**Background**

Public hospitals buy angiography rooms by tender, and use them for heart, brain and vessel work. They need to see a vessel from two directions during one injection of contrast. The product is a biplane X-ray angiography system: a floor-standing C-arm, a second arc hung from the ceiling, and a patient table.

**Goals**

- Both beams cross at one point.
- Frontal plane: at least ±115° round the patient's long axis at 50°/s, and 40° toward head and foot.
- Lateral plane: from a level beam, 80° one way and 25° the other round the same axis, and ±45° about the vertical.
- For end angles, the other plane and the table may be moved clear. Other powered turning runs at 8°/s or more.
- Each detector moves 260 mm along its beam and turns from portrait to landscape.
- The lateral plane parks 1.8 m away. One person can swing the floor stand off the head end.
- Table: patient of 200 kg, 280 mm of lift, 1.1 m lengthwise and ±150 mm across by hand, 1.9 m of top free of metal.
- A push under 80 N on a detector or collimator stops the machine.
- Nothing drops or swings if one drive part breaks.
- Spilt fluid stays out of guides and electrics.

**Constraints**

- Ceiling fixing plane 2,880 mm above the floor. Fixtures on that plane within 4.5 × 1.3 m (hose outlets apart), with no more than 700 kg hung from it; whole system within 1,950 kg.
- Supplied for each plane: tube 36 kg, collimator 14 kg, detector 17 kg with a 300 × 400 mm field.
- Supply 320 V DC and 24 V DC. Accessory rails 25 × 10 mm.
- IEC 60601-1 and IEC 60601-2-43.
- 150 systems a year; a premium product, where uptime counts for more than price.
- The maker is a medical equipment builder with plate, turning and milling shops and a partner foundry. Nothing over 1.8 m can be milled, and the anodising bath takes 2 m.

---

**Two planes round one patient**

I set the crossing point 1,060 mm above the floor. The frontal C opens toward the patient from the head end. The lateral arc hangs across the patient, so the two pass each other at right angles.

The floor stand must leave the head end. Floor rails would do that, but they collect fluid and cross the trolley's path. A fixed column blocks the anaesthetist. I put the column on a swivel arm, 610 mm from an anchored disc. It turns ±120° by hand and a spring-loaded plunger locks it every 30°. With the column turned outward the overhang brings roughly 4.6 kNm to the disc. Eight M16 anchors on 620 mm take 4 × 4,600 / (8 × 0.62) = 3.7 kN at the worst one. The arm is cast iron, with a screwed steel lid that closes it to a box against twist.

**Spinning the frontal C**

Tube and collimator outweigh the detector: (36 × 0.78 + 14 × 0.58 − 17 × 0.46) × 9.81 = about 280 Nm about the long axis. Toward the ends of the orbit the arc's own 440 Nm joins in, which makes about √(280² + 440²) = 520 Nm. The holder hangs off-centre and adds to this, and the rest of the torque is for acceleration, so I rate the axis at 970 Nm. A worm gearmotor of 200 Nm drives a 100-tooth gear by a 20-tooth pinion, which gives 1,000 Nm. At 60°/s the motor runs at 10 × 5 × 60 = 3,000 rpm. A crossed-roller ring of 295 mm carries the C. Its spindle has a 110 mm bore for cables.

**Raceways too large to machine**

Each arc runs through its holder on eight stud rollers and four side rollers. The floor arc is about 1.94 m across its ends and the ceiling arc larger, so neither fits a mill. A bent extrusion is up to 1 mm out of round.

Rollers straight on the 6061 arc would also dent it. An estimated 5 kN on a roller 35 × 18 gives a contact pressure near 540 MPa, and 6061-T6 starts to yield at about 460. So each groove gets two tracks of stainless spring steel 301, 4 × 18 mm. A jig holds them 35.8 mm apart and round while steel-filled epoxy sets behind them. The groove is 48 wide, which leaves 2.1 mm of bed on each side for the arc's errors. The side rollers run on hard-anodised 7075 strips. The ceiling strips come in two lengths to suit the bath.

**Driving the arcs without dropping them**

The bare floor arc weighs about 61 kg, with its centre 734 mm from the axis: 440 Nm. The ceiling arc brings about 745 Nm. With heads and friction I rate the orbits at 1,300 and 1,750 Nm.

A gear segment of 1 m radius could not be cut here in one piece. Instead a steel-cord belt lies on the arc's back, and a pulley of 77.7 mm pulls on it between two idlers. The floor arc needs 1,300 / 1.02 = 1,275 N. The gearmotor's 76 Nm gives 76 / 0.0398 = 1,910 N at the pitch radius of the pulley's 25 teeth.

A belt can break, so two spring-applied brakes of 800 N grip the tracks themselves. They hold 1,550 Nm on the floor arc and 2,120 Nm on the ceiling arc.

**Heads that give way**

Both planes carry the same head. A screw Tr16 × 3 moves the detector on two rails, and its 3.8° lead angle holds, friction permitting, if the motor's belt fails. A thin crossed-roller ring carries the detector, which turns ±90°.

The detector's tub and the collimator's cover each float on four switches with 15 N springs, so, their own weight aside, they yield at 60 N along the beam and about 45 N sideways. Foils line the covers behind them, and safety edges run along the arcs and the tubes' castings. All of them open a two-channel stop chain.

**Hanging the lateral plane**

Two 6063 extrusions, 4 m long, carry a folded steel carriage. In steel the same rails would weigh about 155 kg more and break the ceiling limit. Only one rail guides the carriage, because two guiding rails would jam on a ceiling that is not true; in the other rail the rollers float. The swivel passes through the arc's centre, so turning leaves the crossing point in place. Its 140 Nm gearmotor gives 140 × 79 / 14 = 790 Nm through a chain, against 400 rated.

**A table with no metal in the beam**

A frame that travels with the top would bring steel into the beam. Here the frame stays behind, and a short sled under the foot end carries the carbon top.

At full reach the patient lies 1.81 m beyond the lifting jack: 200 × 9.81 × 1.81 = 3.6 kNm. The mast's guide blocks stand only 139 mm apart, so each of a pair takes 3,600 / 0.139 / 2 = 13 kN against a static rating of 82 kN. The jack lifts about 530 kg, or 5.2 kN, and is rated 8 kN.

Soft lips roof the long rails and shed fluid into a stainless tray that drains over the frame's ends.

**What 150 a year allows**

- Frames are welded from laser-cut plates. Their seats are milled or ground afterwards, so that weld distortion does not reach the bearings.
- Holders and end castings are sand cast in A356, with 1° of draft and 3 mm of stock. Their bosses and ledges would take many welds.
- Large covers are thermoformed ABS V0, 4 mm thick, most with 3° of draft. Injection moulds of that size would not pay.
- Two small fairings and the control housings are moulded.
- Rings, guides, gearmotors, brakes, encoders and drives are bought.

**Cables, assembly and service**

High-voltage cables and coolant run inside the arcs. Hoses of 40, 72 and 90 mm bridge the joints, and two ceiling stays carry the big ones. Each link with a motor has its own earth lead.

The floor stand is built upward from its plate. The arc, with bedded tracks and belt, is laid in its holder before the second cheek closes it in. The heads follow, then the rails, the carriage and the second arc, the table, and last the hose stays. Covers round the bases come off in halves. A hexagon key winds a detector back without power.

**Check against the brief**

The model that follows still lacks the second frontal pinion, the detector screws' brakes, the added cheek screws, the idlers' outer supports and the softer springs in the detector tubs' switches; all five hold up its release.

- Beams cross at one point: met by layout; alignment to be tested.
- Frontal angles and speed: met, ±130° at 60°/s, and 45° and 55°.
- Lateral angles: met, 90° and 30°, swivel ±55°.
- Other turning: met, 10°/s at the slowest.
- Detector: met, 300 mm and ±90°.
- Parking: met, 2.08 m from the crossing point. Swinging the stand by one person: to be tested.
- Table: met, 325 mm lift, ±175 mm across, 2,140 mm free of metal, and 1,250 mm lengthwise with the floor stand swung aside. With it in place there are 770 mm, short of 1.1 m; whether the full travel is needed then is to be asked of the buyer. Patient of 200 kg: the mast's guides and the jack hold by calculation. Of the sled's four blocks, 280 mm apart, the front two take at least 200 × 9.81 × 1.55 / 0.28 / 2 = 5.4 kN each; whether all four and their screws bear their loads is to be worked out before release. The proof load is to be tested.
- Push under 80 N: 60 N by calculation, but close to 80 N where the push also lifts the detector's tub and grid. That leaves no room for the springs' tolerance, so the tub's switches need softer springs; to be tested with them.
- One broken drive part: met for the orbits, and for the detectors if the nut fails; if their belt fails, only while the screw's friction holds. The table lift has a safety nut and two brakes; to be tested. **Missed for the frontal rotation**: its gear pair has no second brake, so a broken pinion lets the C swing. The gear needs a second pinion with its own spring-applied brake, of at least 970 / 5 = 194 Nm, which falls in as soon as gear and motor disagree. The column is full round the gear and has to grow for them. Stand turn, lateral swivel, carriage and detector turn have no second brake either; their weight does not move them, but a push then does. Whether they must resist it is a question for the buyer.
- Spills: to be tested.
- Ceiling space: met, about 4.0 × 1.13 m. Mass: met, about 1,700 kg, of which 570 kg on the ceiling.
- Heads, supply and accessory rails: met, with 36, 14 and 17 kg and a 300 × 400 mm field, 320 and 24 V DC, and 25 × 10 mm.
- IEC standards: to be tested. Price: not costed. Uptime: not shown; the lives of belts, tracks, screws and gears have to be worked out.

Trade-offs I accept, save where a change or an open question is named:

- End angles are not free together. With the floor stand in place the top comes only 520 mm toward the head, which stays open until the buyer has answered. The floor C's end tilts want the table raised, and the lateral swivel wants it lowered.
- The detector screw stops holding itself if friction falls below about 0.064. A spring-applied brake on the screw must hold without it, fall in even when the belt fails in mid-travel, and release for the hexagon key.
- The screws between floor holder and cheeks use nearly all their grip, an estimated 5.1 of 5.4 kN. More screws have to share the load; their number is to be worked out for a safe margin against slip.
- The idlers of both orbits stand on cantilevered posts, whose feet start to lift at one edge under drive load with ordinary M12 preload. Even high-strength screws do not keep them shut at peak load, so they are to be tested. Each idler first needs a second support at its free end, from the opposite cheek.
- Several laser-cut plates are drawn with square edges, which have to be deburred.

design.py (build123d, millimetres) builds the pieces and their assembly, and ends with product, the parts list, where each made piece names the folder of its shop programs. Its other words: bodies: what moves as one, the first standing still; joins: how the copies of a body hold; joints: a tree, each at 0 in the pose drawn; stops: copies that meet at the end of a range; couples: gears, screws, belts and cables; followers: pushed along until they touch; cables: drawn only; order: each copy with the way it comes from, and how far; show: about six seconds of the product at work; stands: false if it is held, hung or bolted down; mounted: what a wall, door or bench holds; slings: cloth or cord fast to two bodies; carries: the load of its use; yearly: how many are made in a year; spec: the ratings, loads, sizes and flows of such a product; drives: what moves each axis; tools: tool points with their payload; tolerances: datums, sizes and fits that matter, by piece. Part 1 of 7:

FILE: design.py
"""Biplane angiography system: floor C-arm, ceiling arc and patient table."""

import math
from contextlib import contextmanager
from functools import cache
from itertools import accumulate

from build123d import *


def polar(r, angle):
    return (r * math.cos(math.radians(angle)), r * math.sin(math.radians(angle)))


def circle(d, count, start=0):
    return [polar(d / 2, start + 360 * k / count) for k in range(count)]


def grid(xs, ys):
    return [(x, y) for x in xs for y in ys]


def both(v):
    return (-v, v)


# ---------------------------------------------------------------- sizes
ISO, CEILING = 1060, 2880
WALL, DRAFT, SKIRT, SEAM = 4, 3, 15, 0.5  # formed covers: wall, draft, what is trimmed off the rim, and the gap there
MOULD_WALL, MOULD_DRAFT, MOULD_EDGE = 3, 1, 7  # moulded shells
CAST_WALL, CAST_DRAFT, STOCK, CORE_EDGE = 9, 1, 3, 6  # sand castings
BOND, RUN, SHAFT_FIT = 0.1, 0.05, 0.03  # a bond line, the play in a bought unit, and what a keyed shaft is under size
SEAT, GUIDE_SEAT, GROUND_SEAT, SEAT_CORNER, OVERTRAVEL = 2, 1, 0.5, 11, 3  # machined seats that centre rings and line up guides, and how far a driven slide's stops lie beyond its working range
SEAT_PLAY = 0.3  # beside a rail or block, on a side that is no datum
PITCH = {3: 0.5, 4: 0.7, 5: 0.8, 6: 1, 8: 1.25, 10: 1.5, 12: 1.75, 16: 2, 25: 1.5}
CLEARANCE = {3: 3.4, 4: 4.5, 5: 5.5, 6: 6.6, 8: 9, 10: 11, 12: 13.5, 16: 17.5}  # ISO 273 medium
HEAD = {3: 5.5, 4: 7, 5: 8.5, 6: 10, 8: 13, 10: 16, 12: 18, 16: 24}  # ISO 4762
KEY = {3: 2.5, 4: 3, 5: 4, 6: 5, 8: 6, 10: 8, 12: 10, 16: 14}
WASHERS = {"Washer M4": (4.3, 9, 0.8), "Wide washer": (5.3, 15, 1.2), "Sealing washer": (5.7, 10, 1), "Lock washer": (8.7, 13.5, 2.5)}  # bore, outside, thickness

# Slewing rings: bore, raceway, outside, inner and outer bolt circle, bolts
BIG_RING, RING, THIN_RING = (170, 280, 380, 210, 345, 16), (160, 228, 295, 184, 270, 12), (55, 85, 120, 68, 105, 6)
RING_H, THIN_H, RING_STEP = 45, 20, 5
DOWEL_SLOT = (8.1, 1, 13)  # width, stroke and depth of the slot that takes the second dowel of a pair
# Linear guides: rail width and height, block width and length, overall height, block holes, screw, pitch of the rail's screws, depth of the block's threads
GUIDE_15, GUIDE_30 = (15, 15, 34, 61, 28, 26, 4, 60, 5), (28, 28, 60, 110, 45, 40, 8, 40, 10)
GUIDE_25, LOW_GUIDE_25 = (23, 22, 48, 84, 40, 35, 6, 60, 8), (23, 22, 48, 84, 36, 35, 6, 60, 9)
# Worm gearmotors: half length, foot, centre distance, thickness, motor square and length, shaft and its length
WORM_S, WORM_L, WORM_JACK = (60, 52, 50, 64, 60, 170, 25, 50), (86, 86, 75, 112, 84, 260, 32, 60), (50, 48, 40, 64, 60, 140, 32, 430)
WORM_SWIVEL, WORM_BOLTS, WORM_PILOT, WORM_SPACER_T = (*WORM_S[:5], 130, *WORM_S[6:]), grid(both(40), both(40)), 80, 25
# Coaxial motors: gearbox diameter and length, motor square and length, pilot, shaft and its length
TURN_MOTOR, LIFT_MOTOR, SPIN_MOTOR = (80, 80, 60, 105, 60, 25, 43), (0, 0, 40, 130, 30, 8, 24), (40, 45, 36, 75, 25, 8, 46)
# Read heads: height, foot, and how far a nose reaches over a chain; their magnetic scales
HEADS = {"Arc encoder": (21, 10, 0), "Limit switch": (21, 10, 0), "Ring encoder": (56, 10, 26.5), "Gear encoder": (10, 4, 0), "Base encoder": (58, 10, 0), "Table encoder": (36, 10, 0), "Length encoder": (32, 10, 0)}
SCALE_W, SCALE_T, BASE_SCALE_D, GEAR_SCALE_D, TABLE_SCALE = 10, 1.3, 300, 264, (80, 4)
BUFFER_D, BUFFER_H, LUG_T = 20, 20, 2  # stop posts, and an earth lug with its toothed washer
HOSE_D, MAIN_HOSE_D, SLIDE_HOSE_D, ELBOW_THREAD = 72, 90, 40, 25

# Floor stand. The arm's frame has its origin under the column and its x toward the floor disc.
COLUMN_Y, ARM, ARM_ANGLE = -1370, 610, 157
PLATE_D, PLATE_T, ANCHORS, ANCHOR_H = 720, 20, circle(620, 8, 22.5), 40
HUB_Z = PLATE_T - GROUND_SEAT + RING_H
DISC_R, DISC_RIM, DISC_FLAT = 380, 42, 185
TRIM_D, TRIM_T = 920, 2
STEP_RING, STEP_RING_T, DISC_RIBS, DISC_RIB_T = (480, 716), 20, 12, 15
ARM_Z0, ARM_Z1, ARM_FLOOR, HUB_FLOOR = 120, 205, 16, 140
ARM_ENDS, HUB_R, HUB_BORE, ARM_DRAINS = (110, 150), 125, 170, [*grid([170], both(50)), *grid([410], both(76))]
INDEX_R, INDEX_STEP, INDEX_PIN, INDEX_LIFT, PLUNGER_D, SWIVEL = 215, 30, 16, 16, 40, 120
CHAIN_SPAN, LOBE_ANGLE, SPROCKET_D, MOTOR_PLATE_T, TAKE_UP = 224, 48, 57, 8, 4
LOBE, ENCODER_R, CHAIN = polar(CHAIN_SPAN, LOBE_ANGLE), 176, (30, 6)
ENCODER_ANGLE = -20  # the stand's read head is set where the chain lies in the ring's teeth
RIM_D, CHAIN_Z = 319.4, {"Turn": 13, "Swivel": 5}  # pitch circle of 79 teeth for chain 08B-2, whose plates clear the ring by 6
MOTOR_PLATE_SCREWS, ARM_PILLARS, TREAD_T = [(145, 104), (200, 108), (270, 113)], [*grid([355], both(100)), *grid([ARM], both(138))], 5
ARM_LID_X, ARM_LID_T, BASE_LEAD_X = (118, 492), 8, 445
ARM_LID_SCREWS = [(135, -104), *((x, side * y) for side in both(1) for x, y in ((172, 106), (222, 110), (246, 112), (296, 115), (336, 118), (385, 122), (430, 125), (475, 126)))]
ARM_COVER_R, ARM_TIP_R, LOBE_R, ARM_SEAM, ARM_TOP, SKIRT_END = 203, 172, 78, 145, 269, 270
FOOT_Z, FOOT_T, FOOT_BORE, FOOT_PLAY, BASE_T = ARM_Z1 + RING_H, 25, 210, 0.2, 20
FRAME_Z, FRAME_TOP, SHELF_Z = FOOT_Z + FOOT_T - SEAT + BASE_T, 1215, 1180
FRAME_HALF, SIDE_X, SIDE_T, FACE_Y, FACE_T, BACK_Y, BACK_T, SHELF_T = 176, 158, 12, -1200, 20, -1542, 8, 10
SHELL_BACK, SHELL_SAG, SHELL_HALF, SHELL_FLARE, SHELL_CORNER = -1614, 28, 203, 9, 16
BANDS, BAND_DEPTH = (285, 380, 490, 600, 710, 820, 930, 1040, 1150, 1225), 7
TAPER_Z, TAPER_BACK, TAPER_SIDE, CAP_TOP, FRONT_T = 600, 62, 16, 1254, 2
SHELL_RIB_X, SHELL_RIB_T, SHELL_SCREW_X, SHELL_SCREWS_Z, INSERT = FRAME_HALF + 2, 15, 190, (380, 760, 1180), (5, 6, 10)
MAIN_HOSE_AT, C_HOSE_AT = (0, -1541), (-90, -1400)
MODULE, GEAR_TEETH, PINION_TEETH, GEAR_W, PINION_W, BACKLASH = 3, 100, 20, 30, 34, 0.2
PINION_Z = ISO - MODULE * (GEAR_TEETH + PINION_TEETH) / 2
SPINDLE_BORE, SPINDLE_FLANGE, SPINDLE_PILOT, POST_D, POST_L, DRIVE_PLATE_T = 110, 215, 130, 40, 89, 12
PROPELLER_Y, DRIVE_POSTS = FACE_Y - FACE_T + SEAT, grid(both(130), (45, -80))

# The arcs. A plane's frame has its origin at the isocentre, x along the beam to the detector, z across the arc.
ARC_R, ARC_HALF, ARC_SPAN = {"A": 970, "B": 1325}, {"A": 105, "B": 80}, {"A": (-168, -24), "B": (-14, 134)}
ARC_DEPTH, ARC_WALL, GROOVE_W, GROOVE_DEPTH, ARC_EDGE, PORT_R, PORT_IN = 100, 10, 48, 22, 14, 27, 42
TRACK_T, TRACK_W, LINER_T, STRIP_W, STRIP_H, STRIP_IN, STRIP_LENGTHS = 4, 18, 2, 20, 11, 24, {"A": 1, "B": 2}
# Between a groove's wall and its track lie 2.1 of bedding, which take up the extrusion's 0.3 and the 1 by which the bent arc is out of round; a lip keeps the track in
TRACK_GAUGE, GROOVE_MOUTH, GROOVE_LIP, BED_PORTS, BED_PORT_D = 35.8, 40, 1.6, 4, 2.5
STRIP_HOLE = (10, 130)  # diameter, and distance from the end
STATIONS, DRIVE_ANGLE = {"A": (-87.5, -114.5), "B": (81.5, 98.5)}, {"A": -102, "B": 90}
ROLLER_D, ROLLER_W, ROLLER_STUD, ROLLER_GAP, ROLLER_PITCH = 35, 18, 16, 3, 45
SIDE_GUIDE_H = ROLLER_GAP + GROOVE_DEPTH - LINER_T - BOND - RUN
GUARD, GUARD_GAP = (20, 33, 20), 3  # a block in the groove before the outer rollers
BELT_W, BELT_T, PULLEY_D, PULLEY_W, IDLER_D = 32, 4.5, 77.7, 38, 120  # AT10 that is bent both ways: 25 teeth, and 120 on its back
IDLER_GAP, IDLER_LIFT, IDLER_HUB = 1, 2, 6  # the belt's play between idler and pulley, and between idler and seat
IDLER_X, PULLEY_Y = PULLEY_D / 2 + BELT_T + IDLER_GAP + IDLER_D / 2, WORM_S[1] + STRIP_H + 5
# A tensioner's stroke takes up a whole tooth of 10, and the 3.1 by which 1500 N of pretension stretch the longest belt
TENSIONER, TENSIONER_IN, TENSIONER_WALL, TENSIONER_SEAT, BELT_TAKE_UP = (120, 60, 9), 105, 10, 5.5, 15
BELT_CLAMP, CLAMPS, CLAMP_SCREW, CLAMP_FROM = (40, 60, 10), 4, 21.5, 16
SCALE_OUT, SENSOR_OUT, SENSOR_ALONG, BRAKE_BARREL, EDGE_LEAD_IN = 12, 9, 80, (30, 35), (8, 62)
MOUTH_T, MOUTH_GAP, MOUTH_H = 3, 4, 70
CHEEK_T, CHEEK_IN, LID_PILLAR, HOLDER_GAP, HOLDER_WALL, HOLDER_SEAT = 15, 7, {"A": 25, "B": 35}, 18, 15, 36
HOLDER_BACK, HOLDER_TOP, HOLDER_KNEE, HOLDER_HEEL, HOLDER_SPAN = -1185, 155, -160, (-618, -1067), (-121, -81.5)
MOTOR_RELIEF = 2  # the floor holder's back wall is that much thinner, so that it clears the orbit's motor as cast
BOX_HALF, BOX_SHOULDER, BOX_STEP, BOX_TOP, BOX_HOSE_Y = 450, 1525, 410, 1610, 1462
BOX_ROOF, BOX_EAVES = (32, 260), (18, 330)  # the roof's thickness out to that x; it tapers between the two
LID_R, LAMP_AT, ROLLER_LEAN, ACCESS = {"A": 925, "B": 1285}, (7, -1096), 0.35, (95, 125)
LID_CREASE, LID_BEVEL = {"A": (1150, 1260), "B": (1372, 1262)}, 10  # the lids fall away from the first radius toward the second
CHEEK_SCREWS = {"A": [(124, -1062), (128, -1152), (-158, -1155), (-586, -1051), (-528, -947)],
                "B": [(x * s, y) for s in both(1) for x, y in ((426, 1368), (394, 1512), (260, 1586), (110, 1586))]}
SEAT_SCREWS = {"A": grid((-88, -66, -44, 0, 44, 88), [HOLDER_BACK + 21]), "B": []}  # they tie the cheeks to the seat, between the spindle's screws
CHEEK_DOWELS = {"A": [(126, -1085), (-564, -1057)], "B": grid(both(243), [1586])}
LID_SCREWS = {"A": [(70, -1120), (-350, -1085), (-520, -1000)], "B": grid(both(330), (1345, 1540))}

# The heads, alike on both planes
DETECTOR_FACE, DETECTOR_SEAM, DETECTOR_BACK, DETECTOR_SIZE, FIELD = 410, 475, 535, (400, 500), (300, 400)
LIFT_OUT, LIFT_IN = 290 + OVERTRAVEL, 10 + OVERTRAVEL
GRID_FRAME, GRID_LATCHES = 25, grid(both(165), both(170))
# The detector's tub and the collimator's cover float on four switches each. In a switch a sprung piston presses the plunger's head into a cone with 15 N,
# so that the cover gives along the beam at 60 N and to every side at 45 N. The contacts open when the piston has gone 0.5, which is 0.9 sideways
GUARD_STROKE, SWITCH_D, SWITCH_L, SWITCH_LIP, SWITCH_RAMP, PISTON_T = 6, 32, 22, 1.5, 30, 6
PLUNGER_NECK, PLUNGER_HEAD, PLUNGER_FOOT, PLUNGER_OUT, NOSE_STEM = 4, 18, -6, 19, 35
TUB_SWITCHES, NOSE_SWITCHES = grid(both(171), both(120)), grid(both(85), both(40))
FOIL_T = 1  # capacitive foils line the detector's lid, the slide's cover and the tube's hood
BRACKET_HALF, BRACKET_FRONT, BRACKET_X, LEDGE, LEDGE_T = 110, -184, (570, 1092), 78, 18
GUIDE_Y, GUIDE_T, GUIDE_X, GUIDE_HALF, RAIL_Z = -216, 12, (590, 1088), 94, 52
BLOCKS_X, GUIDE_SCREWS = (925, 1040), grid((640, 830, 1020), both(86))
SCREW_Y, NUT_X, NUT_T, NUT_HALF, SUPPORTS_X, LIFT_MOTOR_Z, LIFT_PULLEYS, LIFT_BELT_X = -248, 950, 30, 24, (622, 995), 54, (57, 19), 1025
SLIDE_Y, SLIDE_T, SLIDE_HALF, SLIDE_X, SLIDE_FOOT_T = GUIDE_Y + GUIDE_T + GUIDE_15[4], 5, 80, (584, 1066), 8
SPIN_MOTOR_Y, SPIN_PULLEYS, SPIN_PULLEY_W, SPIN_BELT = -115, (110, 24), 18, (16, 2)
SLIDE_RAIL, LIFT_BELT, SCREW_LEAD = (840, 490), (12, 2), 3
SLIDE_COVER_HALF, SLIDE_COVER_BACK, SLIDE_COVER_X = 105, -181, (538, 1090)
# A fixed cover lies over rails, slot and screw. The slide's web runs under it, and its flanges in two slits, each with this gap to both sides
LIFT_COVER_X, LIFT_COVER_HALF, LIFT_COVER_T, LIFT_COVER_RISE, LIFT_COVER_GAP = 745, 95.5, 2, 40, 1
LIFT_COVER_Y = GUIDE_Y + GUIDE_T + LIFT_COVER_RISE + LIFT_COVER_T
LIFT_COVER_PILLARS, GLIDE_BAR, SLIDE_NOTCH = grid([765], both(87)), (16, 60, 6), LIFT_COVER_Y + 2
SLIDE_PILLARS, BRIDGE_Z, BRIDGE_T = (930, 1040), 35, 10
SLIDE_HOSE_AT, BRACKET_HOSE_AT = (790, -125), {"A": (1020, -285), "B": (1060, -350)}
SLIDE_HOSE_Z = {"A": 185, "B": 140}  # the floor head's loop is clamped leaning outward, so that the holder passes behind it
SOCKET_AT, ELBOW_TURNS, SLIDE_COVER_DRAFT = {"A": (860, -290), "B": (1040, -335)}, (-110, -165), 2.5
TRAY_X, TRAY_T, WEIGHT_T, TRAY_SCREWS = -886, 8, 12, grid((-120, 60, 220), both(66))
HOOD_Y, HOOD_HALF, HOOD_TOP = (-235, 335), 150, -676
TUBE_X, TUBE_D, TUBE_Y, TUBE_PORT, TUBE_CABLE_Y = -782, 176, (-160, 215), -680, 280
COLLIMATOR_HALF, COLLIMATOR_KNEE, COLLIMATOR_TOP, COLLIMATOR_NOSE, WINDOW_HALF = 145, -530, -450, 100, 75
TUBE_ARM_END, TUBE_LEDGE, ARM_LAMP_AT, ARM_CAPS = -250, 56, (-940, -170), grid([-925], (-40, 240, 520, 800))
DRIVER_SLOTS, DRIVER_SLOT_W = ((-45, 85), (155, 235)), 14  # under the cradle's safety edges

# Carriage and rails
CARRIAGE_Y, CARRIAGE_RUN = 400, (-2480 - OVERTRAVEL, 20 + OVERTRAVEL)
FLANGE_T, CARRIAGE_T, CARRIAGE_HALF, CARRIAGE_L, CARRIAGE_SIDE, BOGIE_Y, BEAM_Y, SEAT_T = 25, 8, 459, 1240, 68, 540, 200, 25
CARRIAGE_Z = ISO + BOX_TOP + FLANGE_T + RING_H
RAIL_X, RAIL_W, RAIL_Z0, RAIL_Y, RAIL_LIP, RAIL_AXIS, RAIL_FIXINGS = 462, 58, 2755, (-2800, 1200), 38, 2785, 7
TRAVEL_DRIVE_Y, CARRIAGE_HOSE_AT, RAIL_PITCH, CANOPY_PILLARS = 370, (230, 520), 630, ((420, 175), (150, 175), (285, 255))
SEAT_HALF, FLANGE_BORE, TRAVEL_REACH = (150, 144), 100, 91
# The drive rail alone guides the carriage, between side rollers in its slot and on its outer face. In the plain rail the load rollers float, 2.5 inward and 5 outward
HOOK_X, HOOK_HALF, HOOK_T, HOOK_ROLLER_Z, HOOK_SCREWS = 370, 35, 8, RAIL_Z0 + 12 - CARRIAGE_Z, grid((385, 412), both(20))
RAIL_SHOE = (30, 100, 8)
CANOPY_HALF, CANOPY_L, CANOPY_Z, CANOPY_SIDE, CANOPY_TOP, CANOPY_RISE = 565, 740, 2676, 2780, 2835, 45
CANOPY_DIMPLES, DIMPLE_D, DIMPLE_SLOPE, DIMPLE_PILLAR = grid((-370, 0, 370), [600]), 32, 15, 25  # level seats for the screws at the far end

# Hose stays: place on the ceiling, heading, drop, bend, run, and the rings' places on the run
STAYS = {"Floor": ((-590, -3050), 81, 470, 83, 1090, (400, 975)), "Ceiling": ((1655, -610), 130, 90, 85, 580, (25, 525))}
STAY_D, STAY_WALL, STAY_OFFSET, HOSE_BEND, STAY_PLATE, STAY_PLATE_T, HOSE_RING_T, HOSE_RING_EYE = 30, 4, 90, 280, 240, 12, 12, 25
HOSE_BELL = (140, 120, 75)  # diameter at the ceiling and at its mouth, and height

# Table. Its frame has its origin on the floor at the swivel axis.
TABLE_Y, TOP_Z, TOP_T, TOP_HALF, TOP_Y, MATTRESS_T = 1450, 930, 45, 225, (-1830, 970), 60
STRAP_W, STRAP_T, STRAPS_Y = 50, 1.2, (-1370, -1185, -1000)
TABLE_LIFT, TABLE_CROSS, TABLE_RUN = (-155 - OVERTRAVEL, 170 + OVERTRAVEL), 175, (-1000, 250)
TABLE_PLATE, TABLE_PLATE_T = (400, 600), 15
STOP_R, STOP_PIN, STOP_LUG = 69, (16, 28), (36, 15)
LOCK_R, LOCK_STEP, LOCK_PIN, LOCK_LIFT, LOCK_BARREL = 159, 7.5, 12, 12, (25, 70)
TURNPLATE_Z, TURNPLATE_T = TABLE_PLATE_T + RING_H - 2 * SEAT, 15
PEDESTAL_HALF, PEDESTAL_END, PEDESTAL_SEAM, PEDESTAL_Z, PEDESTAL_T = 170, 220, 20, (53, 330), 2
COLLAR_SIZE, COLLAR_TOP, COLLAR_PLATE_T, BELLOWS_SIZE, FOLDS = (440, 580), 399, 5, (420, 556), 12
SLED_T, SLED_HALF, SLED_Y, TOP_SCREWS = 12, 214, (310, 710), grid(both(140), (340, 400, 620, 680))  # the top is free of metal ahead of its sled
SLED_PAD = (300, 120, 4)  # two of them lift the top off the sled, so that the lips pass between
SLED_Z = TOP_Z - TOP_T - SLED_PAD[2] - SLED_T
SADDLE_T, SADDLE_HALF, SADDLE_Y, SADDLE_BEAM, SADDLE_END_T = 20, 296, (-700, 964), (65, 50, 5), 6
SADDLE_TOP = SLED_Z - LOW_GUIDE_25[4] + GROUND_SEAT
SADDLE_Z = SADDLE_TOP - SADDLE_T
# What is spilt runs over two lips, which roof the rails, into the deck, and off its ends. What gets under a lip stays outside the dams and leaves by the drains
DECK_T, DECK_HALF, DECK_RISE, DECK_RIM, DECK_SPOUT, DECK_PILLARS = 2, 160, 25, 9, 4, grid((-15, 138), (-670, -265, 265, 600, 940))
LIP_X, LIP_T, LIP_KNEE, DAM, DAM_X = (152, 270), 2, (215, 235), (6, 10), 149
DRAIN_D, DRAINS, SLED_LEAD_Y = 20, grid(both(216), (-620, 890)), 440
HEAD_PLATE_T = 25
MAST_TOP = SADDLE_Z - GUIDE_25[4] + GROUND_SEAT + GUIDE_SEAT - HEAD_PLATE_T
MAST_Y, MAST_T, MAST_HALF, MAST_L, NUT_SHELF_Z, RIB_T, JACK_AT = 90, 20, 108, 580, 330, 10, (50, -90)
MAST_Z = (SADDLE_Z - 3 - MAST_L, SADDLE_Z - 3)  # the mast's wall and the stand reach up through the mast's head
STAND_Y, STAND_HALF, STAND_TOP = MAST_Y + MAST_T + GUIDE_30[4] - 2 * GUIDE_SEAT, 128, MAST_Z[1] + TABLE_LIFT[0]
LIFT_BLOCKS, CROSS_BLOCKS, LONG_BLOCKS = (MAST_Z[0] + TABLE_LIFT[1] + GUIDE_30[3] / 2, STAND_TOP - GUIDE_30[3] / 2), both(44), (370, 650)
LIFT_GAUGE, CROSS_GAUGE, LONG_GAUGE = 80, 215, 190
SIDE_RAIL, SIDE_RAIL_X, SIDE_RAIL_Z, SIDE_RAIL_Y = (10, 25), 310, 853, (-520, 940)  # accessory rail 25 x 10
SIDE_RAIL_SCREWS, MODULES_Y, CONSOLE_Y, SHIELD_X, SHIELD_Y = (-480, -60, 280, 835), (345, 450, 555, 890), 720, 400, (-430, 250)
END_RAIL_L, END_RAIL_SCREWS, FOOT_SWITCH_AT, PEDESTAL_SOCKETS = 520, both(195), (620, -760), (110, 85)
MODULE_L, MODULE_OUT, MODULE_Z = 100, 130, (-40, 38)
BOARD_SIZE, BOARD_T, BOARD_HOLES = (130, 100), 1.6, grid(both(57), both(42))
DRIVE_SIZE, RELAY_SIZE = (120, 140, 32), (70, 90, 25)
DECK_RAIL = (135, 1620)  # middle and length
CROSS_RAIL_L, JACK_LEAD, JACK_NUT_H = 530, 10, 50
CROSS_HEAD, LONG_HEAD, SCALE_SPARE = (0, -255), (-170, 540), 40
BLOCK_REACH, BUFFER_ASIDE, TABLE_HOSE_Y, TABLE_HOSE_Z = (GUIDE_25[3] + BUFFER_D) / 2, 22, 870, 150
PATIENT_KG, PILLARS = 200, (15, 25, 30, 35, 40, 55, 60)

# Holes by which the wide plates are screwed to the mill's fixture
FIXTURE_HOLES = {"Column base": grid(both(140), both(110)), "Column face": grid(both(135), (500, 1198)), "Carriage seat": grid(both(125), both(120)),
                 "Table plate": grid(both(100), both(260)), "Turn plate": grid(both(95), both(190)), "Mast head": grid(both(150), both(225))}

# Where the electrics sit on their plates
COLUMN_DRIVES, COLUMN_BOARD, COLUMN_TERMINALS = [(-80, 695), (80, 695), (-80, 885)], (85, 1080), (-85, 1080)
CARRIAGE_DRIVES, CARRIAGE_BOARD, CARRIAGE_TERMINALS = [(-260, 380), (-120, 380), (20, 380)], (-200, 540), (20, 540)
TABLE_DRIVE, TABLE_BOARD, TABLE_TERMINALS, SADDLE_TERMINALS, CORD_HOLE = (95, 200), (0, 250), (-62, -62), (200, 350), (200, 510)
COLUMN_RELAY, CARRIAGE_RELAY, ENCODER_LEAD, SADDLE_LEAD = (100, 875), (-330, 540), (45, 262), (100, 510)
BOARD_PORTS, BOARD_SUPPLY, BOARD_HOLD, BOARD_STOP, BOARD_PASS, BOARD_PEG_Y = [-42 + 12 * k for k in range(8)], -35, -15, 5, 32, -45.3
BUS_PEGS, BRAKE_PEGS, SMALL_PEG_Y = 2.5, 7.5, -46.7  # Molex Nano-Fit headers: two rows on the bus ports, one on the track brakes' port
CHEEK_CABLE_AT = {"A": (-50, -1115), "B": (-70, 1540)}

# Ranges, and each orbit's rated and peak torque and speed
NAME = {"A": "Floor", "B": "Ceiling"}
STAND_TURN, PROPELLER, CEILING_SWIVEL, DETECTOR_TURN = 35, 130, 55, 90
ORBIT, ORBIT_DRIVE = {"A": (-55, 45), "B": (-24, 96)}, {"A": (1300, 3000, 18), "B": (1750, 4000, 10)}


# The frames in which the pieces are placed
ARM_AT = Pos(0, COLUMN_Y, 0) * Rot(0, 0, ARM_ANGLE)
DISC_AT = ARM_AT * Pos(ARM, 0, 0)
PLANE = {"A": Plane((0, 0, ISO), (0, 0, 1), (-1, 0, 0)).location, "B": Plane((0, CARRIAGE_Y, ISO), (1, 0, 0), (0, -1, 0)).location}
ARC_AT = {"A": PLANE["A"], "B": PLANE["B"] * Rot(0, 0, -6)}
CARRIAGE_AT = Pos(0, CARRIAGE_Y, CARRIAGE_Z)
TABLE_AT = Pos(0, TABLE_Y, 0)

# ---------------------------------------------------------------- features that many pieces share
CUT = Mode.SUBTRACT
FLIP = Rot(180, 0, 0)
# piece: [(kind, place, diameter, depth)]; the screws and pins that go into a piece enter the rest
holes = {piece: [("fixture", Pos(x, y, 0) * FLIP, CLEARANCE[6], HEAD_PLATE_T + 1) for x, y in spots] for piece, spots in FIXTURE_HOLES.items()}


def frame(origin, x=(1, 0, 0), z=(0, 0, 1)):
    return Plane(origin, x_dir=x, z_dir=z).location


def point(at, *local):
    return [round(v, 3) for v in (at * Pos(*local or (0, 0, 0))).position]


def boss(d, z0, z1, x=0, y=0, mode=Mode.ADD):
    with Locations((x, y, (z0 + z1) / 2)):
        Cylinder(d / 2, abs(z1 - z0), mode=mode)


def pad(xs, ys, zs, mode=Mode.ADD):
    with Locations(tuple(sum(v) / 2 for v in (xs, ys, zs))):
        Box(*(abs(b - a) for a, b in (xs, ys, zs)), mode=mode)


def outline(corners, inset=0):
    """A face through corners (x, y, corner radius, radius of the side that follows), counter-clockwise; a positive side is hollow."""
    with BuildSketch() as face:
        with BuildLine():
            for a, b in zip(corners, [*corners[1:], corners[0]]):
                RadiusArc(a[:2], b[:2], a[3]) if len(a) > 3 else Line(a[:2], b[:2])
        make_face()
        for corner in corners:
            if len(corner) > 2 and corner[2]:
                fillet(face.vertices().sort_by_distance((*corner[:2], 0))[0], corner[2])
        if inset:
            offset(amount=-inset)
    return upward(face.sketch)


def upward(sketch):
    face = sketch.faces()[0]
    return face if face.normal_at().Z > 0 else -face


def rectangle(xs, ys, r=0, inset=0):
    (x0, x1), (y0, y1), r = (xs[0] + inset, xs[1] - inset), (ys[0] + inset, ys[1] - inset), max(r - inset, 0)
    return outline([(x0, y0, r), (x1, y0, r), (x1, y1, r), (x0, y1, r)])


def disc(d, x=0, y=0):
    return Face(Wire.make_circle(d / 2, Plane((x, y, 0))))


def slot(d, x, y, angle, stroke=TAKE_UP):
    """A hole drawn out for taking up a chain or belt."""
    with BuildSketch() as face:
        with Locations((x, y)):
            SlotCenterToCenter(stroke, d, rotation=angle)
    return upward(face.sketch)


def turned(*profile):
    """A solid of revolution about z from points (diameter, z)."""
    with BuildPart() as part:
        revolve(Plane.XZ * outline([(p[0] / 2, *p[1:]) for p in profile]), Axis.Z)
    return part.part


def bent_round(section, radius, span):
    """A section (outward, across) swept round z from one angle to the other."""
    with BuildPart() as part:
        revolve(Rot(0, 0, span[0]) * Pos(radius, 0, 0) * (Plane.XZ * section), Axis.Z, span[1] - span[0])
    return part.part


def dish(section, height, edge, inset=0):
    """The outside of a formed cover, or with inset its inside. It begins below the rim, at z = -SKIRT."""
    with BuildPart() as part:
        extrude(Pos(0, 0, -SKIRT) * section, height + SKIRT - inset, taper=DRAFT)
        fillet(part.faces().sort_by(Axis.Z)[-1].edges(), edge - inset)
    return part.part


def formed(body):
    """A cover of even wall over body(inset), trimmed a seam above z = 0."""
    with BuildPart() as part:
        add(body(0))
        add(body(WALL), mode=CUT)
        split(bisect_by=Plane.XY.offset(SEAM))
    return part.part


def mould_body(corners, half, inset=0):
    """The outside of a moulded shell, or with inset its inside. It is drawn along x, and is 2 x half wide at its base."""
    base, top = min(p[0] for p in corners), max(p[0] for p in corners) + 1
    ends = [(x, half - inset - (x - base) * math.tan(math.radians(MOULD_DRAFT))) for x in (base, top)]
    with BuildPart() as part:
        extrude(outline(corners, inset), half + 1, both=True)
        extrude(Plane.XZ * outline([(x, -z) for x, z in ends] + ends[::-1]), 1000, both=True, mode=Mode.INTERSECT)
        fillet([e for e in part.edges() if abs(e.center().Z) > half / 2 and e.center().X > base + inset + 1], MOULD_EDGE - inset)
    return part.part


def moulded(corners, half, room):
    """A shell of even wall, as far as it lies in the room."""
    with BuildPart() as part:
        add(mould_body(corners, half))
        add(mould_body(corners, half, MOULD_WALL), mode=CUT)
        extrude(room, half + 1, both=True, mode=Mode.INTERSECT)
    return part.part


def drafted(section, half, edge=0, angle=CAST_DRAFT):
    """A casting's body: the section lies in the parting, and narrows to both sides."""
    with BuildPart() as part:
        extrude(section, half)
        if angle:
            draft(part.faces().filter_by(lambda f: abs(f.normal_at().Z) < 0.5), Plane.XY, angle)
        if edge:
            fillet(part.faces().sort_by(Axis.Z)[-1].edges(), edge)
        mirror(about=Plane.XY)
    return part.part


def mill(cuts):
    """Takes away what lies over each (place, outline), for a height."""
    for at, region, height in cuts:
        extrude(at * region, height, mode=CUT)


def bend_radius(t):
    return t if t < 6 else 1.5 * t


def channel(web, half, t, flange):
    """A bent channel: the web lies along x on z = 0, the flanges (x, z) stand at y = ±half."""
    r = bend_radius(t)
    knee = r + t + 1
    with BuildPart() as part:
        section = outline([(-half, 0, r + t), (half, 0, r + t), (half, knee), (half - t, knee), (half - t, t, r), (t - half, t, r), (t - half, knee), (-half, knee)])
        extrude(Plane.YZ.offset(web[0]) * section, web[1] - web[0])
        for y in (half, t - half):
            extrude(Pos(0, y, 0) * (Plane.XZ * outline([(web[0], knee), (web[1], knee), *flange])), t, dir=(0, -1, 0))
    return part.part


def breaks_out(solid, at, d, depth):
    """Whether a tapped hole's core drill would come out at the far side."""
    return not solid.is_inside((at * Pos(0, 0, -depth - 2 * PITCH[d] - 0.3 * d - 2)).position)


def hole_series(part, piece):
    """The holes that the piece's screws and pins need: clearance, counterbored, countersunk, reamed, slotted and tapped."""
    solid, tools = part.part.solids()[0], {}
    for kind, at, d, depth in holes.get(piece, []):
        if kind == "tapped":
            core = depth + 2 * PITCH[d]
            if breaks_out(solid, at, d, depth):
                depth = core + 0.3 * d + 3
            else:
                tools.setdefault((d - PITCH[d], core), []).append(at)
        if kind == "countersunk":
            with Locations(at):
                Cone(0, 1.12 * d, 1.12 * d, align=(Align.CENTER, Align.CENTER, Align.MAX), mode=CUT)
        elif kind == "reamed":
            with Locations(at):
                add(turned((0, -depth - 0.3 * d), (d, -depth), (d, 1), (0, 1)), mode=CUT)
        elif kind == "slotted":
            extrude(at * slot(d, 0, 0, 0, DOWEL_SLOT[1]), -depth, mode=CUT)
        else:
            tools.setdefault((d, depth), []).append(at)
    for (d, depth), places in tools.items():
        with Locations(*(at * Pos(0, 0, 1) for at in places)):
            Cylinder(d / 2, depth + 1, align=(Align.CENTER, Align.CENTER, Align.MAX), mode=CUT)


def plate(piece, section, t, *windows, seats=()):
    """A flat piece cut from plate, with its windows, milled seats and holes."""
    with BuildPart() as part:
        extrude(section, t)
        for window in windows:
            extrude(window, t, mode=CUT)
        mill(seats)
        hole_series(part, piece)
    return part.part


def ring_seat(face, outer):
    """A flat seat in that face, which centres an outer ring by its rim or an inner one by its bore."""
    wide, narrow = (RING[2] + RUN, RING[1] - 4) if outer else (RING[1] + 4, RING[0] - RUN)
    return face * Pos(0, 0, -SEAT), disc(wide) - disc(narrow), SEAT


def round_seat(face, d):
    return face * Pos(0, 0, -SEAT), disc(d + RUN), SEAT


def seat_sides(width, datum):
    return [side * (width / 2 + (RUN / 2 if side == datum else SEAT_PLAY)) for side in both(1)]


def guide_seat(face, width, xs, datum):
    """A flat seat along x, whose shoulder on the datum side lines up a rail or its blocks. The second rail's blocks have no datum, and find their own place."""
    return face * Pos(0, 0, -GUIDE_SEAT), rectangle((xs[0] - SEAT_CORNER - 1, xs[1] + SEAT_CORNER + 1), seat_sides(width, datum), SEAT_CORNER), GUIDE_SEAT


def ground_seat(face, width, xs, datum):
    """A seat like that, which runs out at both ends for a grinding wheel."""
    return face * Pos(0, 0, -GROUND_SEAT), rectangle((xs[0] - 1, xs[1] + 1), seat_sides(width, datum)), GROUND_SEAT


def box_beam(size, length):
    w, h, wall = size
    with BuildPart() as part:
        extrude(rectangle(both(w / 2), both(h / 2), 2 * wall) - rectangle(both(w / 2), both(h / 2), 2 * wall, wall), length / 2, both=True)
    return part.part


def drilled(piece, solid):
    with BuildPart() as part:
        add(solid)
        hole_series(part, piece)
    return part.part


def gear_outline(teeth):
    """Involute teeth of 20 degrees, one of them on +x."""
    pitch_r = MODULE * teeth / 2
    base, root, tip = pitch_r * math.cos(math.radians(20)), pitch_r - 1.25 * MODULE, pitch_r + MODULE
    involute = lambda r: math.tan(a := math.acos(min(base / r, 1))) - a
    half = lambda r: math.degrees((math.pi * MODULE - BACKLASH) / 4 / pitch_r + involute(pitch_r) - involute(r))
    start = max(base, root)
    with BuildLine() as tooth:
        for side in both(1):
            Spline(*(polar(r, side * half(r)) for r in (start + (tip - start) * f for f in (0, 0.1, 0.3, 0.6, 1))))
            if start > root:
                Line(polar(root, side * half(start)), polar(start, side * half(start)))
        Line(polar(tip, -half(tip)), polar(tip, half(tip)))
        ThreePointArc(polar(root, half(start)), polar(root, 180 / teeth), polar(root, 360 / teeth - half(start)))
    return upward(Face(Wire([edge.rotate(Axis.Z, 360 * k / teeth) for k in range(teeth) for edge in tooth.edges()])))


def hull(r0, r1, span):
    """Two circles, at the origin and at x = span, with the tangents between them."""
    angle = math.degrees(math.acos((r0 - r1) / span))
    (x0, y0), (x1, y1) = polar(r0, angle), polar(r1, angle)
    with BuildSketch() as face:
        with BuildLine():
            ThreePointArc((x0, y0), (-r0, 0), (x0, -y0))
            Line((x0, -y0), (span + x1, -y1))
            ThreePointArc((span + x1, -y1), (span + r1, 0), (span + x1, y1))
            Line((span + x1, y1), (x0, y0))
        make_face()
    return upward(face.sketch)


# ---------------------------------------------------------------- floor stand: base
BASE_RING_SEAT = (BIG_RING[1] - 20, BIG_RING[2] + 2)


def make_floor_plate():
    seat = Pos(0, 0, PLATE_T - GROUND_SEAT), disc(BASE_RING_SEAT[1]), GROUND_SEAT
    return plate("Floor plate", disc(PLATE_D), PLATE_T, disc(BASE_RING_SEAT[0]), seats=[seat])


def make_floor_trim():
    """It laps the edge of the flooring."""
    return plate("Floor trim", disc(TRIM_D), TRIM_T, disc(PLATE_D + 2 * BOND))


def make_step_ring():
    """The ribs of the disc's covers come down on it when someone treads there"""
    return plate("Step ring", disc(STEP_RING[1]), STEP_RING_T, disc(STEP_RING[0]), *(disc(36, *at) for at in ANCHORS))


@cache
def swivel_arm_casting():
    """A ribbed iron beam, parted at its underside"""
    rise = ARM_Z1 + STOCK - ARM_Z0
    with BuildPart() as part:
        extrude(Pos(0, 0, ARM_Z0) * hull(*ARM_ENDS, ARM), rise, taper=CAST_DRAFT)
        extrude(Pos(ARM, 0, ARM_Z0) * -disc(2 * HUB_R), ARM_Z0 - HUB_Z + STOCK, taper=CAST_DRAFT)
        for x, d, z0, z1 in ((0, 138, ARM_Z0, ARM_Z1 + STOCK), (ARM, HUB_BORE, ARM_Z0, ARM_Z1), (ARM, HUB_BORE, ARM_Z0, HUB_Z - STOCK), (ARM, 2 * HUB_R + 4, HUB_FLOOR + STOCK, ARM_Z1 + STOCK),
                             (ARM - INDEX_R, PLUNGER_D - 7, ARM_Z0, ARM_Z1 + STOCK)):
            with Locations((x, 0, 0)):
                add(turned((0, z0), (d, z0), (d + abs(z1 - z0) / 20, z1), (0, z1)), mode=CUT)
        pockets = [[(x, y * side) for x, y in pocket] for side in both(1) for pocket in (((122, 9), (345, 9), (345, 104), (122, 88)), ((365, 44), (448, 44), (462, 114), (365, 108)))]
        for pocket in [*pockets, ((430, -26), (465, -26), (465, 26), (430, 26))]:
            extrude(Pos(0, 0, ARM_Z0 + ARM_FLOOR) * outline([(x, y, 14) for x, y in pocket]), rise - ARM_FLOOR, taper=-1.5, mode=CUT)
        fillet(part.edges().filter_by(lambda e: abs(e.center().Z - ARM_Z0 - ARM_FLOOR) < 0.01), 5)
    return part.part


SWIVEL_ARM_CUTS = [(Pos(0, 0, ARM_Z1), rectangle((-125, ARM + 165), both(165)), STOCK),
                   (Pos(ARM, 0, HUB_Z) * FLIP, rectangle(both(135), both(135)), STOCK),
                   (Pos(ARM, 0, HUB_FLOOR), disc(2 * HUB_R - 6), STOCK),
                   (Pos(ARM - INDEX_R, 0, ARM_Z0 - 1), disc(PLUNGER_D), ARM_Z1 - ARM_Z0 + 1),
                   (Pos(0, 0, ARM_Z1 - ARM_LID_T), rectangle((ARM_LID_X[0] - 1, ARM_LID_X[1] + 1), both(165)), ARM_LID_T)]


def make_swivel_arm():
    with BuildPart() as part:
        add(swivel_arm_casting())
        mill(SWIVEL_ARM_CUTS)
        hole_series(part, "Swivel arm")
    return part.part


def make_arm_lid():
    """It closes the arm's pockets into a box, which the stand's overhang twists"""
    return plate("Arm lid", hull(*ARM_ENDS, ARM) & rectangle(ARM_LID_X, both(ARM)), ARM_LID_T, disc(PLUNGER_D + 1, ARM - INDEX_R), disc(12, BASE_LEAD_X))


DISC_Z = 6


def disc_section(inset):
    """A flat top, a ball-shaped slope and a rim."""
    top, rim, edge = ARM_Z0 - DISC_Z, DISC_RIM - DISC_Z, DISC_R - 3
    centre = (top + rim) / 2 - (edge**2 - DISC_FLAT**2) / 2 / (top - rim)
    ball = math.hypot(edge, rim - centre)
    return outline([(-DISC_R - 1, -SKIRT), (DISC_R + 1, -SKIRT), (edge, rim, 20, -ball), (DISC_FLAT, top, 100), (-DISC_FLAT, top, 100, -ball), (-edge, rim, 20)], inset)


@cache
def disc_cover_body(inset):
    with BuildPart() as part:
        revolve(Plane.XZ * (disc_section(inset) & rectangle((0, 2 * DISC_R), both(DISC_R))), Axis.Z)
    return part.part


def make_disc_rib():
    """It stands 1 over the step ring, and clears the slewing ring's screws"""
    foot, screws_top = PLATE_T + STEP_RING_T + 1 - DISC_Z, HUB_Z + 12 - DISC_Z
    room = outline([(165, screws_top), (188, screws_top), (220, foot), (STEP_RING[1] / 2, foot), (STEP_RING[1] / 2, ARM_Z0), (165, ARM_Z0)])
    return plate("Disc rib", upward(disc_section(WALL + BOND) & room), DISC_RIB_T)


DISC_COVER_CUTS = [(Pos(0, 0, 85), disc(2 * HUB_R + 4), 35), (Pos(-INDEX_R, 0, 85), disc(PLUNGER_D + 6), 35), (Pos(0, 0, 85), rectangle((BASE_LEAD_X - ARM - 7, -100), both(23), 11), 35)]


def cover(piece, body, cuts=(), half=None):
    """A thermoformed cover with its routed openings and screw holes; given a plane, the half that lies before it."""
    with BuildPart() as part:
        add(formed(body))
        if half:
            split(bisect_by=half.offset(SEAM))
        mill(cuts)
        hole_series(part, piece)
    return part.part


# The covers round the base come off in halves, to the left and to the right
HALF = {"Left": Plane.ZX, "Right": Plane.XZ}


def make_left_disc_cover():
    return cover("Left disc cover", disc_cover_body, DISC_COVER_CUTS, HALF["Left"])


def make_right_disc_cover():
    return cover("Right disc cover", disc_cover_body, DISC_COVER_CUTS, HALF["Right"])


def arm_plan(inset):
    """The round base under the column, the lobe of the turn motor, and the arm to the floor disc."""
    with BuildSketch() as plan:
        add(hull(ARM_COVER_R - inset, ARM_TIP_R - inset, ARM))
        add(disc(2 * (LOBE_R - inset), *LOBE))
        fillet(plan.vertices().sort_by_distance((*LOBE, 0)).filter_by(lambda v: abs(math.dist((v.X, v.Y), LOBE) - LOBE_R + inset) < 0.01), 30 + inset)
    return upward(plan.sketch)


@cache
def arm_cover_body(inset):
    return dish(arm_plan(inset), ARM_TOP - ARM_SEAM, 20, inset)


ARM_COVER_CUTS = [(Pos(0, 0, ARM_TOP - ARM_SEAM - WALL - 1), disc(RING[2] + 6), WALL + 2)]


def make_left_arm_cover():
    return cover("Left arm cover", arm_cover_body, ARM_COVER_CUTS, HALF["Left"])


def make_right_arm_cover():
    return cover("Right arm cover", arm_cover_body, ARM_COVER_CUTS, HALF["Right"])


def make_tread_plate():
    """It bears a foot that is set on the arm's cover"""
    return plate("Tread plate", hull(160, 144, ARM) & rectangle((200, 2 * ARM), both(ARM)), TREAD_T)


SKIRT_Z, SKIRT_LAP = 10, 15


@cache
def arm_skirt_body(inset):
    flush = WALL + BOND - (ARM_SEAM - SKIRT_Z) * math.tan(math.radians(DRAFT))
    return dish(arm_plan(flush + inset), ARM_SEAM + SKIRT_LAP + 25 - SKIRT_Z, 16, inset)


def arm_skirt(half):
    with BuildPart() as part:
        add(formed(arm_skirt_body))
        pad((-ARM, SKIRT_END), both(ARM), (0, ARM_SEAM + SKIRT_LAP - SKIRT_Z), Mode.INTERSECT)
        split(bisect_by=half.offset(SEAM))
    return part.part


def make_left_arm_skirt():
    return arm_skirt(HALF["Left"])


def make_right_arm_skirt():
    return arm_skirt(HALF["Right"])


def make_motor_plate():
    clear = RING[2] / 2 + 3
    section = outline([(*polar(clear, 30), 4), (290, 90, 8), (290, 130, 8), (205, 150, 10), (192, 210, 20), (108, 210, 15), (*polar(clear, 66), 4, clear)])
    slots = [slot(CLEARANCE[10], *at, LOBE_ANGLE) for at in MOTOR_PLATE_SCREWS]
    return plate("Motor plate", section, MOTOR_PLATE_T, disc(TURN_MOTOR[4] + 0.4, *LOBE), *slots)


# ---------------------------------------------------------------- floor stand: column
def make_column_foot():
    return plate("Column foot", disc(RING[2]), FOOT_T, disc(FOOT_BORE))


COLUMN_BASE_SEATS = [round_seat(FLIP, RING[2] + FOOT_PLAY)]

COLUMN_FACE_SEATS = [round_seat(Pos(0, ISO, FACE_T), RING[2]), *(round_seat(Pos(x, PINION_Z + y, FACE_T), POST_D) for x, y in DRIVE_POSTS)]


def make_column_base():
    front = FACE_Y - COLUMN_Y
    section = outline([(-120, -154, 10), (120, -154, 10), (FRAME_HALF, -136, 6), (FRAME_HALF, front), (-FRAME_HALF, front), (-FRAME_HALF, -136, 6)])
    return plate("Column base", section, BASE_T, disc(140), seats=COLUMN_BASE_SEATS)


def make_column_face():
    return plate("Column face", rectangle(both(FRAME_HALF), (FRAME_Z, FRAME_TOP), 3), FACE_T, disc(SPINDLE_FLANGE + 10, 0, ISO), seats=COLUMN_FACE_SEATS)


def make_column_side():
    front = FACE_Y - FACE_T
    section = outline([(BACK_Y + 45, FRAME_Z), (front, FRAME_Z), (front, FRAME_TOP), (front - 60, FRAME_TOP, 10), (front - 100, SHELF_Z, 10), (BACK_Y, SHELF_Z), (BACK_Y, TAPER_Z, 30)])
    return plate("Column side", section, SIDE_T, rectangle((-1470, -1340), (560, 760), 40))


def make_column_back():
    section = outline([(-FRAME_HALF, 620, 6), (FRAME_HALF, 620, 6), (FRAME_HALF, SHELF_Z - 1, 6), (55, SHELF_Z - 1, 4), (55, 1132, 15), (-55, 1132, 15), (-55, SHELF_Z - 1, 4), (-FRAME_HALF, SHELF_Z - 1, 6)])
    return plate("Column back", section, BACK_T, rectangle(both(140), (962, 1022), 15), rectangle(both(140), (772, 808), 15))


def make_column_shelf():
    section = outline([(-FRAME_HALF, -1582, 10, -600), (FRAME_HALF, -1582, 10), (FRAME_HALF, -1330, 6), (-FRAME_HALF, -1330, 6)])
    return plate("Column shelf", section, SHELF_T, disc(MAIN_HOSE_D + 2, *MAIN_HOSE_AT), disc(HOSE_D + 2, *C_HOSE_AT))


def shell_sizes(z):
    """The column's back and half width at a height: it tapers toward the floor, and its sides zigzag in bands."""
    low = (max(TAPER_Z - z, 0) / (TAPER_Z - BANDS[0])) ** 2
    k = min(max(sum(z >= b for b in BANDS) - 1, 0), len(BANDS) - 2)
    rise = (z - BANDS[k]) / (BANDS[k + 1] - BANDS[k])
    return SHELL_BACK + TAPER_BACK * low, SHELL_HALF - TAPER_SIDE * low - BAND_DEPTH * (rise if k % 2 else 1 - rise)


def shell_plan(z, inset, front, corner=0):
    back, half = shell_sizes(z)
    crown = (half**2 + SHELL_SAG**2) / (2 * SHELL_SAG)
    return outline([(-half, back + SHELL_SAG, SHELL_CORNER, -crown), (half, back + SHELL_SAG, SHELL_CORNER),
                    (half + SHELL_FLARE, front, corner), (-half - SHELL_FLARE, front, corner)], inset)


SHELL_LEVELS = sorted([BANDS[0] - 40, *BANDS, BANDS[-1] + 40, *((a + b) / 2 for a, b in zip(BANDS, BANDS[1:]) if b <= TAPER_Z)])
SHELL_RIM = FACE_Y + SKIRT + WALL


@cache
def column_shell_body(inset):
    with BuildPart() as part:
        loft([Pos(0, 0, z) * shell_plan(z, inset, SHELL_RIM) for z in SHELL_LEVELS], ruled=True)
    return part.part


COLUMN_SHELL_CUTS = [(frame((0, SHELL_BACK + 8, 0), z=(0, -1, 0)), rectangle(both(52), (1188, 1260), 22), 10)]


def make_column_shell():
    with BuildPart() as part:
        add(column_shell_body(0))
        add(column_shell_body(WALL), mode=CUT)
        pad(both(300), (SHELL_BACK - 10, FACE_Y - 2 * BOND), (BANDS[0], BANDS[-1]), Mode.INTERSECT)
        mill(COLUMN_SHELL_CUTS)
        hole_series(part, "Column shell")
    return part.part


def shell_inside(y, z):
    """Half the width inside the shell."""
    back, half = shell_sizes(z)
    return half - WALL + SHELL_FLARE * (y - back - SHELL_SAG) / (SHELL_RIM - back - SHELL_SAG)


def make_shell_rib():
    """One is bonded inside each front edge of the shell, and is screwed to the column's front"""
    levels = [*(z for z in SHELL_LEVELS if FRAME_Z < z < FRAME_TOP), FRAME_TOP]
    edge = [(shell_inside(FACE_Y - SHELL_RIB_T, z) - BOND, z) for z in levels]
    return plate("Shell rib", outline([*edge, (SHELL_RIB_X, levels[-1], 3), (SHELL_RIB_X, levels[0], 3)]), SHELL_RIB_T)


def make_column_front():
    edge = [(shell_sizes(z)[1] + SHELL_FLARE, z) for z in BANDS]
    return plate("Column front", outline(edge + [(-x, z) for x, z in edge[::-1]]), FRONT_T, disc(SPINDLE_FLANGE + 6, 0, ISO))


@cache
def column_cap_body(inset):
    return dish(shell_plan(BANDS[-1], inset, FACE_Y + FRONT_T, SHELL_CORNER), CAP_TOP - BANDS[-1], 12, inset)


CAP_PILLARS, CAP_SEAT = [(120, -1360), (120, -1500), (-125, -1510)], 1  # the screws' heads lie in shallow seats
COLUMN_CAP_CUTS = [(Pos(0, 0, SEAM - 1), rectangle(both(52), (SHELL_BACK - 70, MAIN_HOSE_AT[1] + 52), 51), 32), (Pos(0, 0, 24), disc(HOSE_D + 20, *C_HOSE_AT), 7),
                   *((Pos(0, 0, CAP_TOP - BANDS[-1] - CAP_SEAT), disc(14, *at), CAP_SEAT + 1) for at in CAP_PILLARS)]


def make_column_cap():
    return cover("Column cap", column_cap_body, COLUMN_CAP_CUTS)


SPINDLE_NECK = HOLDER_BACK - (PROPELLER_Y - RING_STEP)
SPINDLE_L = SPINDLE_NECK + RING_H - RING_STEP + GEAR_W - 2
SPINDLE_PROFILE = [(SPINDLE_BORE, -8), (SPINDLE_PILOT - 2, -8), (SPINDLE_PILOT - RUN, -7), (SPINDLE_PILOT - RUN, 0), (SPINDLE_FLANGE, 0), (SPINDLE_FLANGE, SPINDLE_NECK),
                   (RING[0] - RUN, SPINDLE_NECK), (RING[0] - RUN, SPINDLE_L - 1), (RING[0] - 2, SPINDLE_L), (SPINDLE_BORE, SPINDLE_L)]


def make_spindle():
    return drilled("Spindle", turned(*SPINDLE_PROFILE))


def make_propeller_gear():
    with BuildPart() as part:
        extrude(gear_outline(GEAR_TEETH), GEAR_W)
        boss(RING[0], 0, GEAR_W, mode=CUT)
        hole_series(part, "Propeller gear")
    return part.part


PINION_HUB = (50, 11)


def keyway(d):
    """Width, and height over the axis, of a DIN 6885 key on that shaft."""
    return {8: (2, 5), 25: (8, 15.8), 32: (10, 19.3)}[d]


def keyed_bore(d, z0, z1):
    boss(d, z0, z1, mode=CUT)
    pad((0, keyway(d)[1]), both(keyway(d)[0] / 2), (z0, z1), CUT)


def make_propeller_pinion():
    with BuildPart() as part:
        extrude(gear_outline(PINION_TEETH), PINION_W)
        boss(PINION_HUB[0], -PINION_HUB[1], 0)
        keyed_bore(WORM_L[6], -PINION_HUB[1], PINION_W)
        hole_series(part, "Propeller pinion")
    return part.part


DRIVE_PLATE_SEATS = [*(round_seat(Pos(x, y, 0) * FLIP, POST_D) for x, y in DRIVE_POSTS), (Pos(0, 0, DRIVE_PLATE_T + 0.5) * FLIP, disc(WORM_PILOT), DRIVE_PLATE_T + 0.5)]


def make_drive_plate():
    return plate("Drive plate", rectangle(both(155), (-106, 71), 12), DRIVE_PLATE_T, seats=DRIVE_PLATE_SEATS)


def make_gearbox_spacer():
    """It brings the floor orbit's gearbox up to its pulley"""
    return plate("Gearbox spacer", rectangle(both(WORM_S[0]), both(WORM_S[1]), 10), WORM_SPACER_T, disc(50))


def post_profile(length, d=POST_D, bore=CLEARANCE[12]):
    return [(bore, 0), (d, 0), (d, length - 0.5), (d - 1, length), (bore, length)]


SHORT_POST_L = ARC_HALF["B"] + ROLLER_GAP - PULLEY_W / 2


def make_long_post():
    return turned(*post_profile(POST_L))


def make_short_post():
    return turned(*post_profile(SHORT_POST_L))


CARRIAGE_POST_PROFILE, ROLLER_SPACER_PROFILE = post_profile(TRAVEL_REACH - PULLEY_W / 2, 35), post_profile(CHEEK_T - CARRIAGE_T, 28, ROLLER_STUD + 0.5)


def make_carriage_post():
    return turned(*CARRIAGE_POST_PROFILE)


def make_roller_spacer():
    return turned(*ROLLER_SPACER_PROFILE)


# ---------------------------------------------------------------- the two holders
def holder_corners(plane, grow=0):
    """The holder seen from the side; grow adds machining stock at the seats."""
    if plane == "A":
        return [(*polar(LID_R["A"], HOLDER_SPAN[1]), 14, LID_R["A"]), (*polar(LID_R["A"], HOLDER_SPAN[0]), 14), (*HOLDER_HEEL, 14),
                (HOLDER_KNEE, HOLDER_BACK - grow, 300), (HOLDER_TOP, HOLDER_BACK - grow, 14)]
    foot, top = math.sqrt(LID_R["B"] ** 2 - BOX_HALF**2), BOX_TOP + (grow or -2)
    side = [(BOX_HALF, foot, 14), (BOX_HALF, BOX_SHOULDER, 14), (BOX_STEP, BOX_SHOULDER, 6), (BOX_STEP, top, 14)]
    return [(-BOX_HALF, foot, 14, LID_R["B"]), *side, *((-x, y, r) for x, y, r in side[:0:-1])]


@cache
def holder_casting(plane):
    """A wall round the orbit drive, open to the arc and to both sides, with a thick seat and bosses for the cheeks."""
    corners = holder_corners(plane, STOCK + 1)
    with BuildSketch() as room:
        add(outline(corners, HOLDER_WALL))
        if plane == "A":
            add(Pos(0, -MOTOR_RELIEF) * outline(corners, HOLDER_WALL))
            add(rectangle((-175, 170), (HOLDER_BACK - 10, HOLDER_BACK + HOLDER_SEAT)), mode=CUT)
        else:
            roof = [*((x, BOX_TOP - t) for t, x in (BOX_ROOF, BOX_EAVES)), (BOX_STEP, BOX_TOP - BOX_EAVES[0]), (BOX_STEP, BOX_TOP)]
            add(outline(roof + [(-x, y) for x, y in roof[::-1]]), mode=CUT)
        for x, y in CHEEK_SCREWS[plane] + CHEEK_DOWELS[plane]:
            add(disc(32, x, y), mode=CUT)
        offset(amount=-6)
        offset(amount=6)
    with BuildSketch() as section:
        add(outline(corners))
        add(room.sketch, mode=CUT)
        add(disc(2 * (ARC_R[plane] + ARC_DEPTH / 2 + HOLDER_GAP)), mode=CUT)
    return drafted(upward(section.sketch), ARC_HALF[plane] + ROLLER_GAP + STOCK)


def holder_sides(plane, xs, ys):
    half = ARC_HALF[plane] + ROLLER_GAP
    return [(Pos(0, 0, half), rectangle(xs, ys), STOCK), (Pos(0, 0, -half) * FLIP, rectangle(xs, (-ys[1], -ys[0])), STOCK)]


FLOOR_SEAT, BOX_SEAT = frame((0, HOLDER_BACK, 0), z=(0, -1, 0)), frame((0, BOX_TOP, 0), z=(0, 1, 0))
BOX_HOSE_SEAT = frame((BOX_HALF - STOCK - 1, BOX_HOSE_Y, 0), (0, 1, 0), (1, 0, 0))
FLOOR_HOLDER_CUTS = [*holder_sides("A", (-640, 175), (-1210, -870)), (FLOOR_SEAT, rectangle((-215, 175), both(125)), STOCK + 2),
                     (FLOOR_SEAT * Pos(0, 0, -HOLDER_SEAT - 1), disc(SPINDLE_PILOT), HOLDER_SEAT + 1)]
CEILING_HOLDER_CUTS = [*holder_sides("B", both(470), (1300, 1635)), (BOX_SEAT, rectangle(both(430), both(100)), STOCK + 2),
                       (BOX_SEAT * Pos(0, 0, -BOX_ROOF[0] - 1), disc(FLANGE_BORE), BOX_ROOF[0] + 1)]


def casting(piece, raw, cuts, core=None):
    """A sand casting, less its core and what is milled off."""
    with BuildPart() as part:
        add(raw)
        if core:
            add(core, mode=CUT)
        mill(cuts)
        hole_series(part, piece)
    return part.part


def make_floor_holder():
    return casting("Floor holder", holder_casting("A"), FLOOR_HOLDER_CUTS)


CEILING_HOLDER_CUTS += [(BOX_HOSE_SEAT, rectangle((-160, 80), both(100)), STOCK + 1), (BOX_HOSE_SEAT * Pos(0, 0, -16), disc(HOSE_D + 2), 16)]


def make_ceiling_holder():
    return casting("Ceiling holder", holder_casting("B"), CEILING_HOLDER_CUTS)


def cheek(piece, plane):
    return plate(piece, outline(holder_corners(plane), CHEEK_IN), CHEEK_T)


def make_floor_drive_cheek():
    return cheek("Floor drive cheek", "A")


def make_floor_cheek():
    return cheek("Floor cheek", "A")


def make_ceiling_drive_cheek():
    return cheek("Ceiling drive cheek", "B")


def make_ceiling_cheek():
    return cheek("Ceiling cheek", "B")
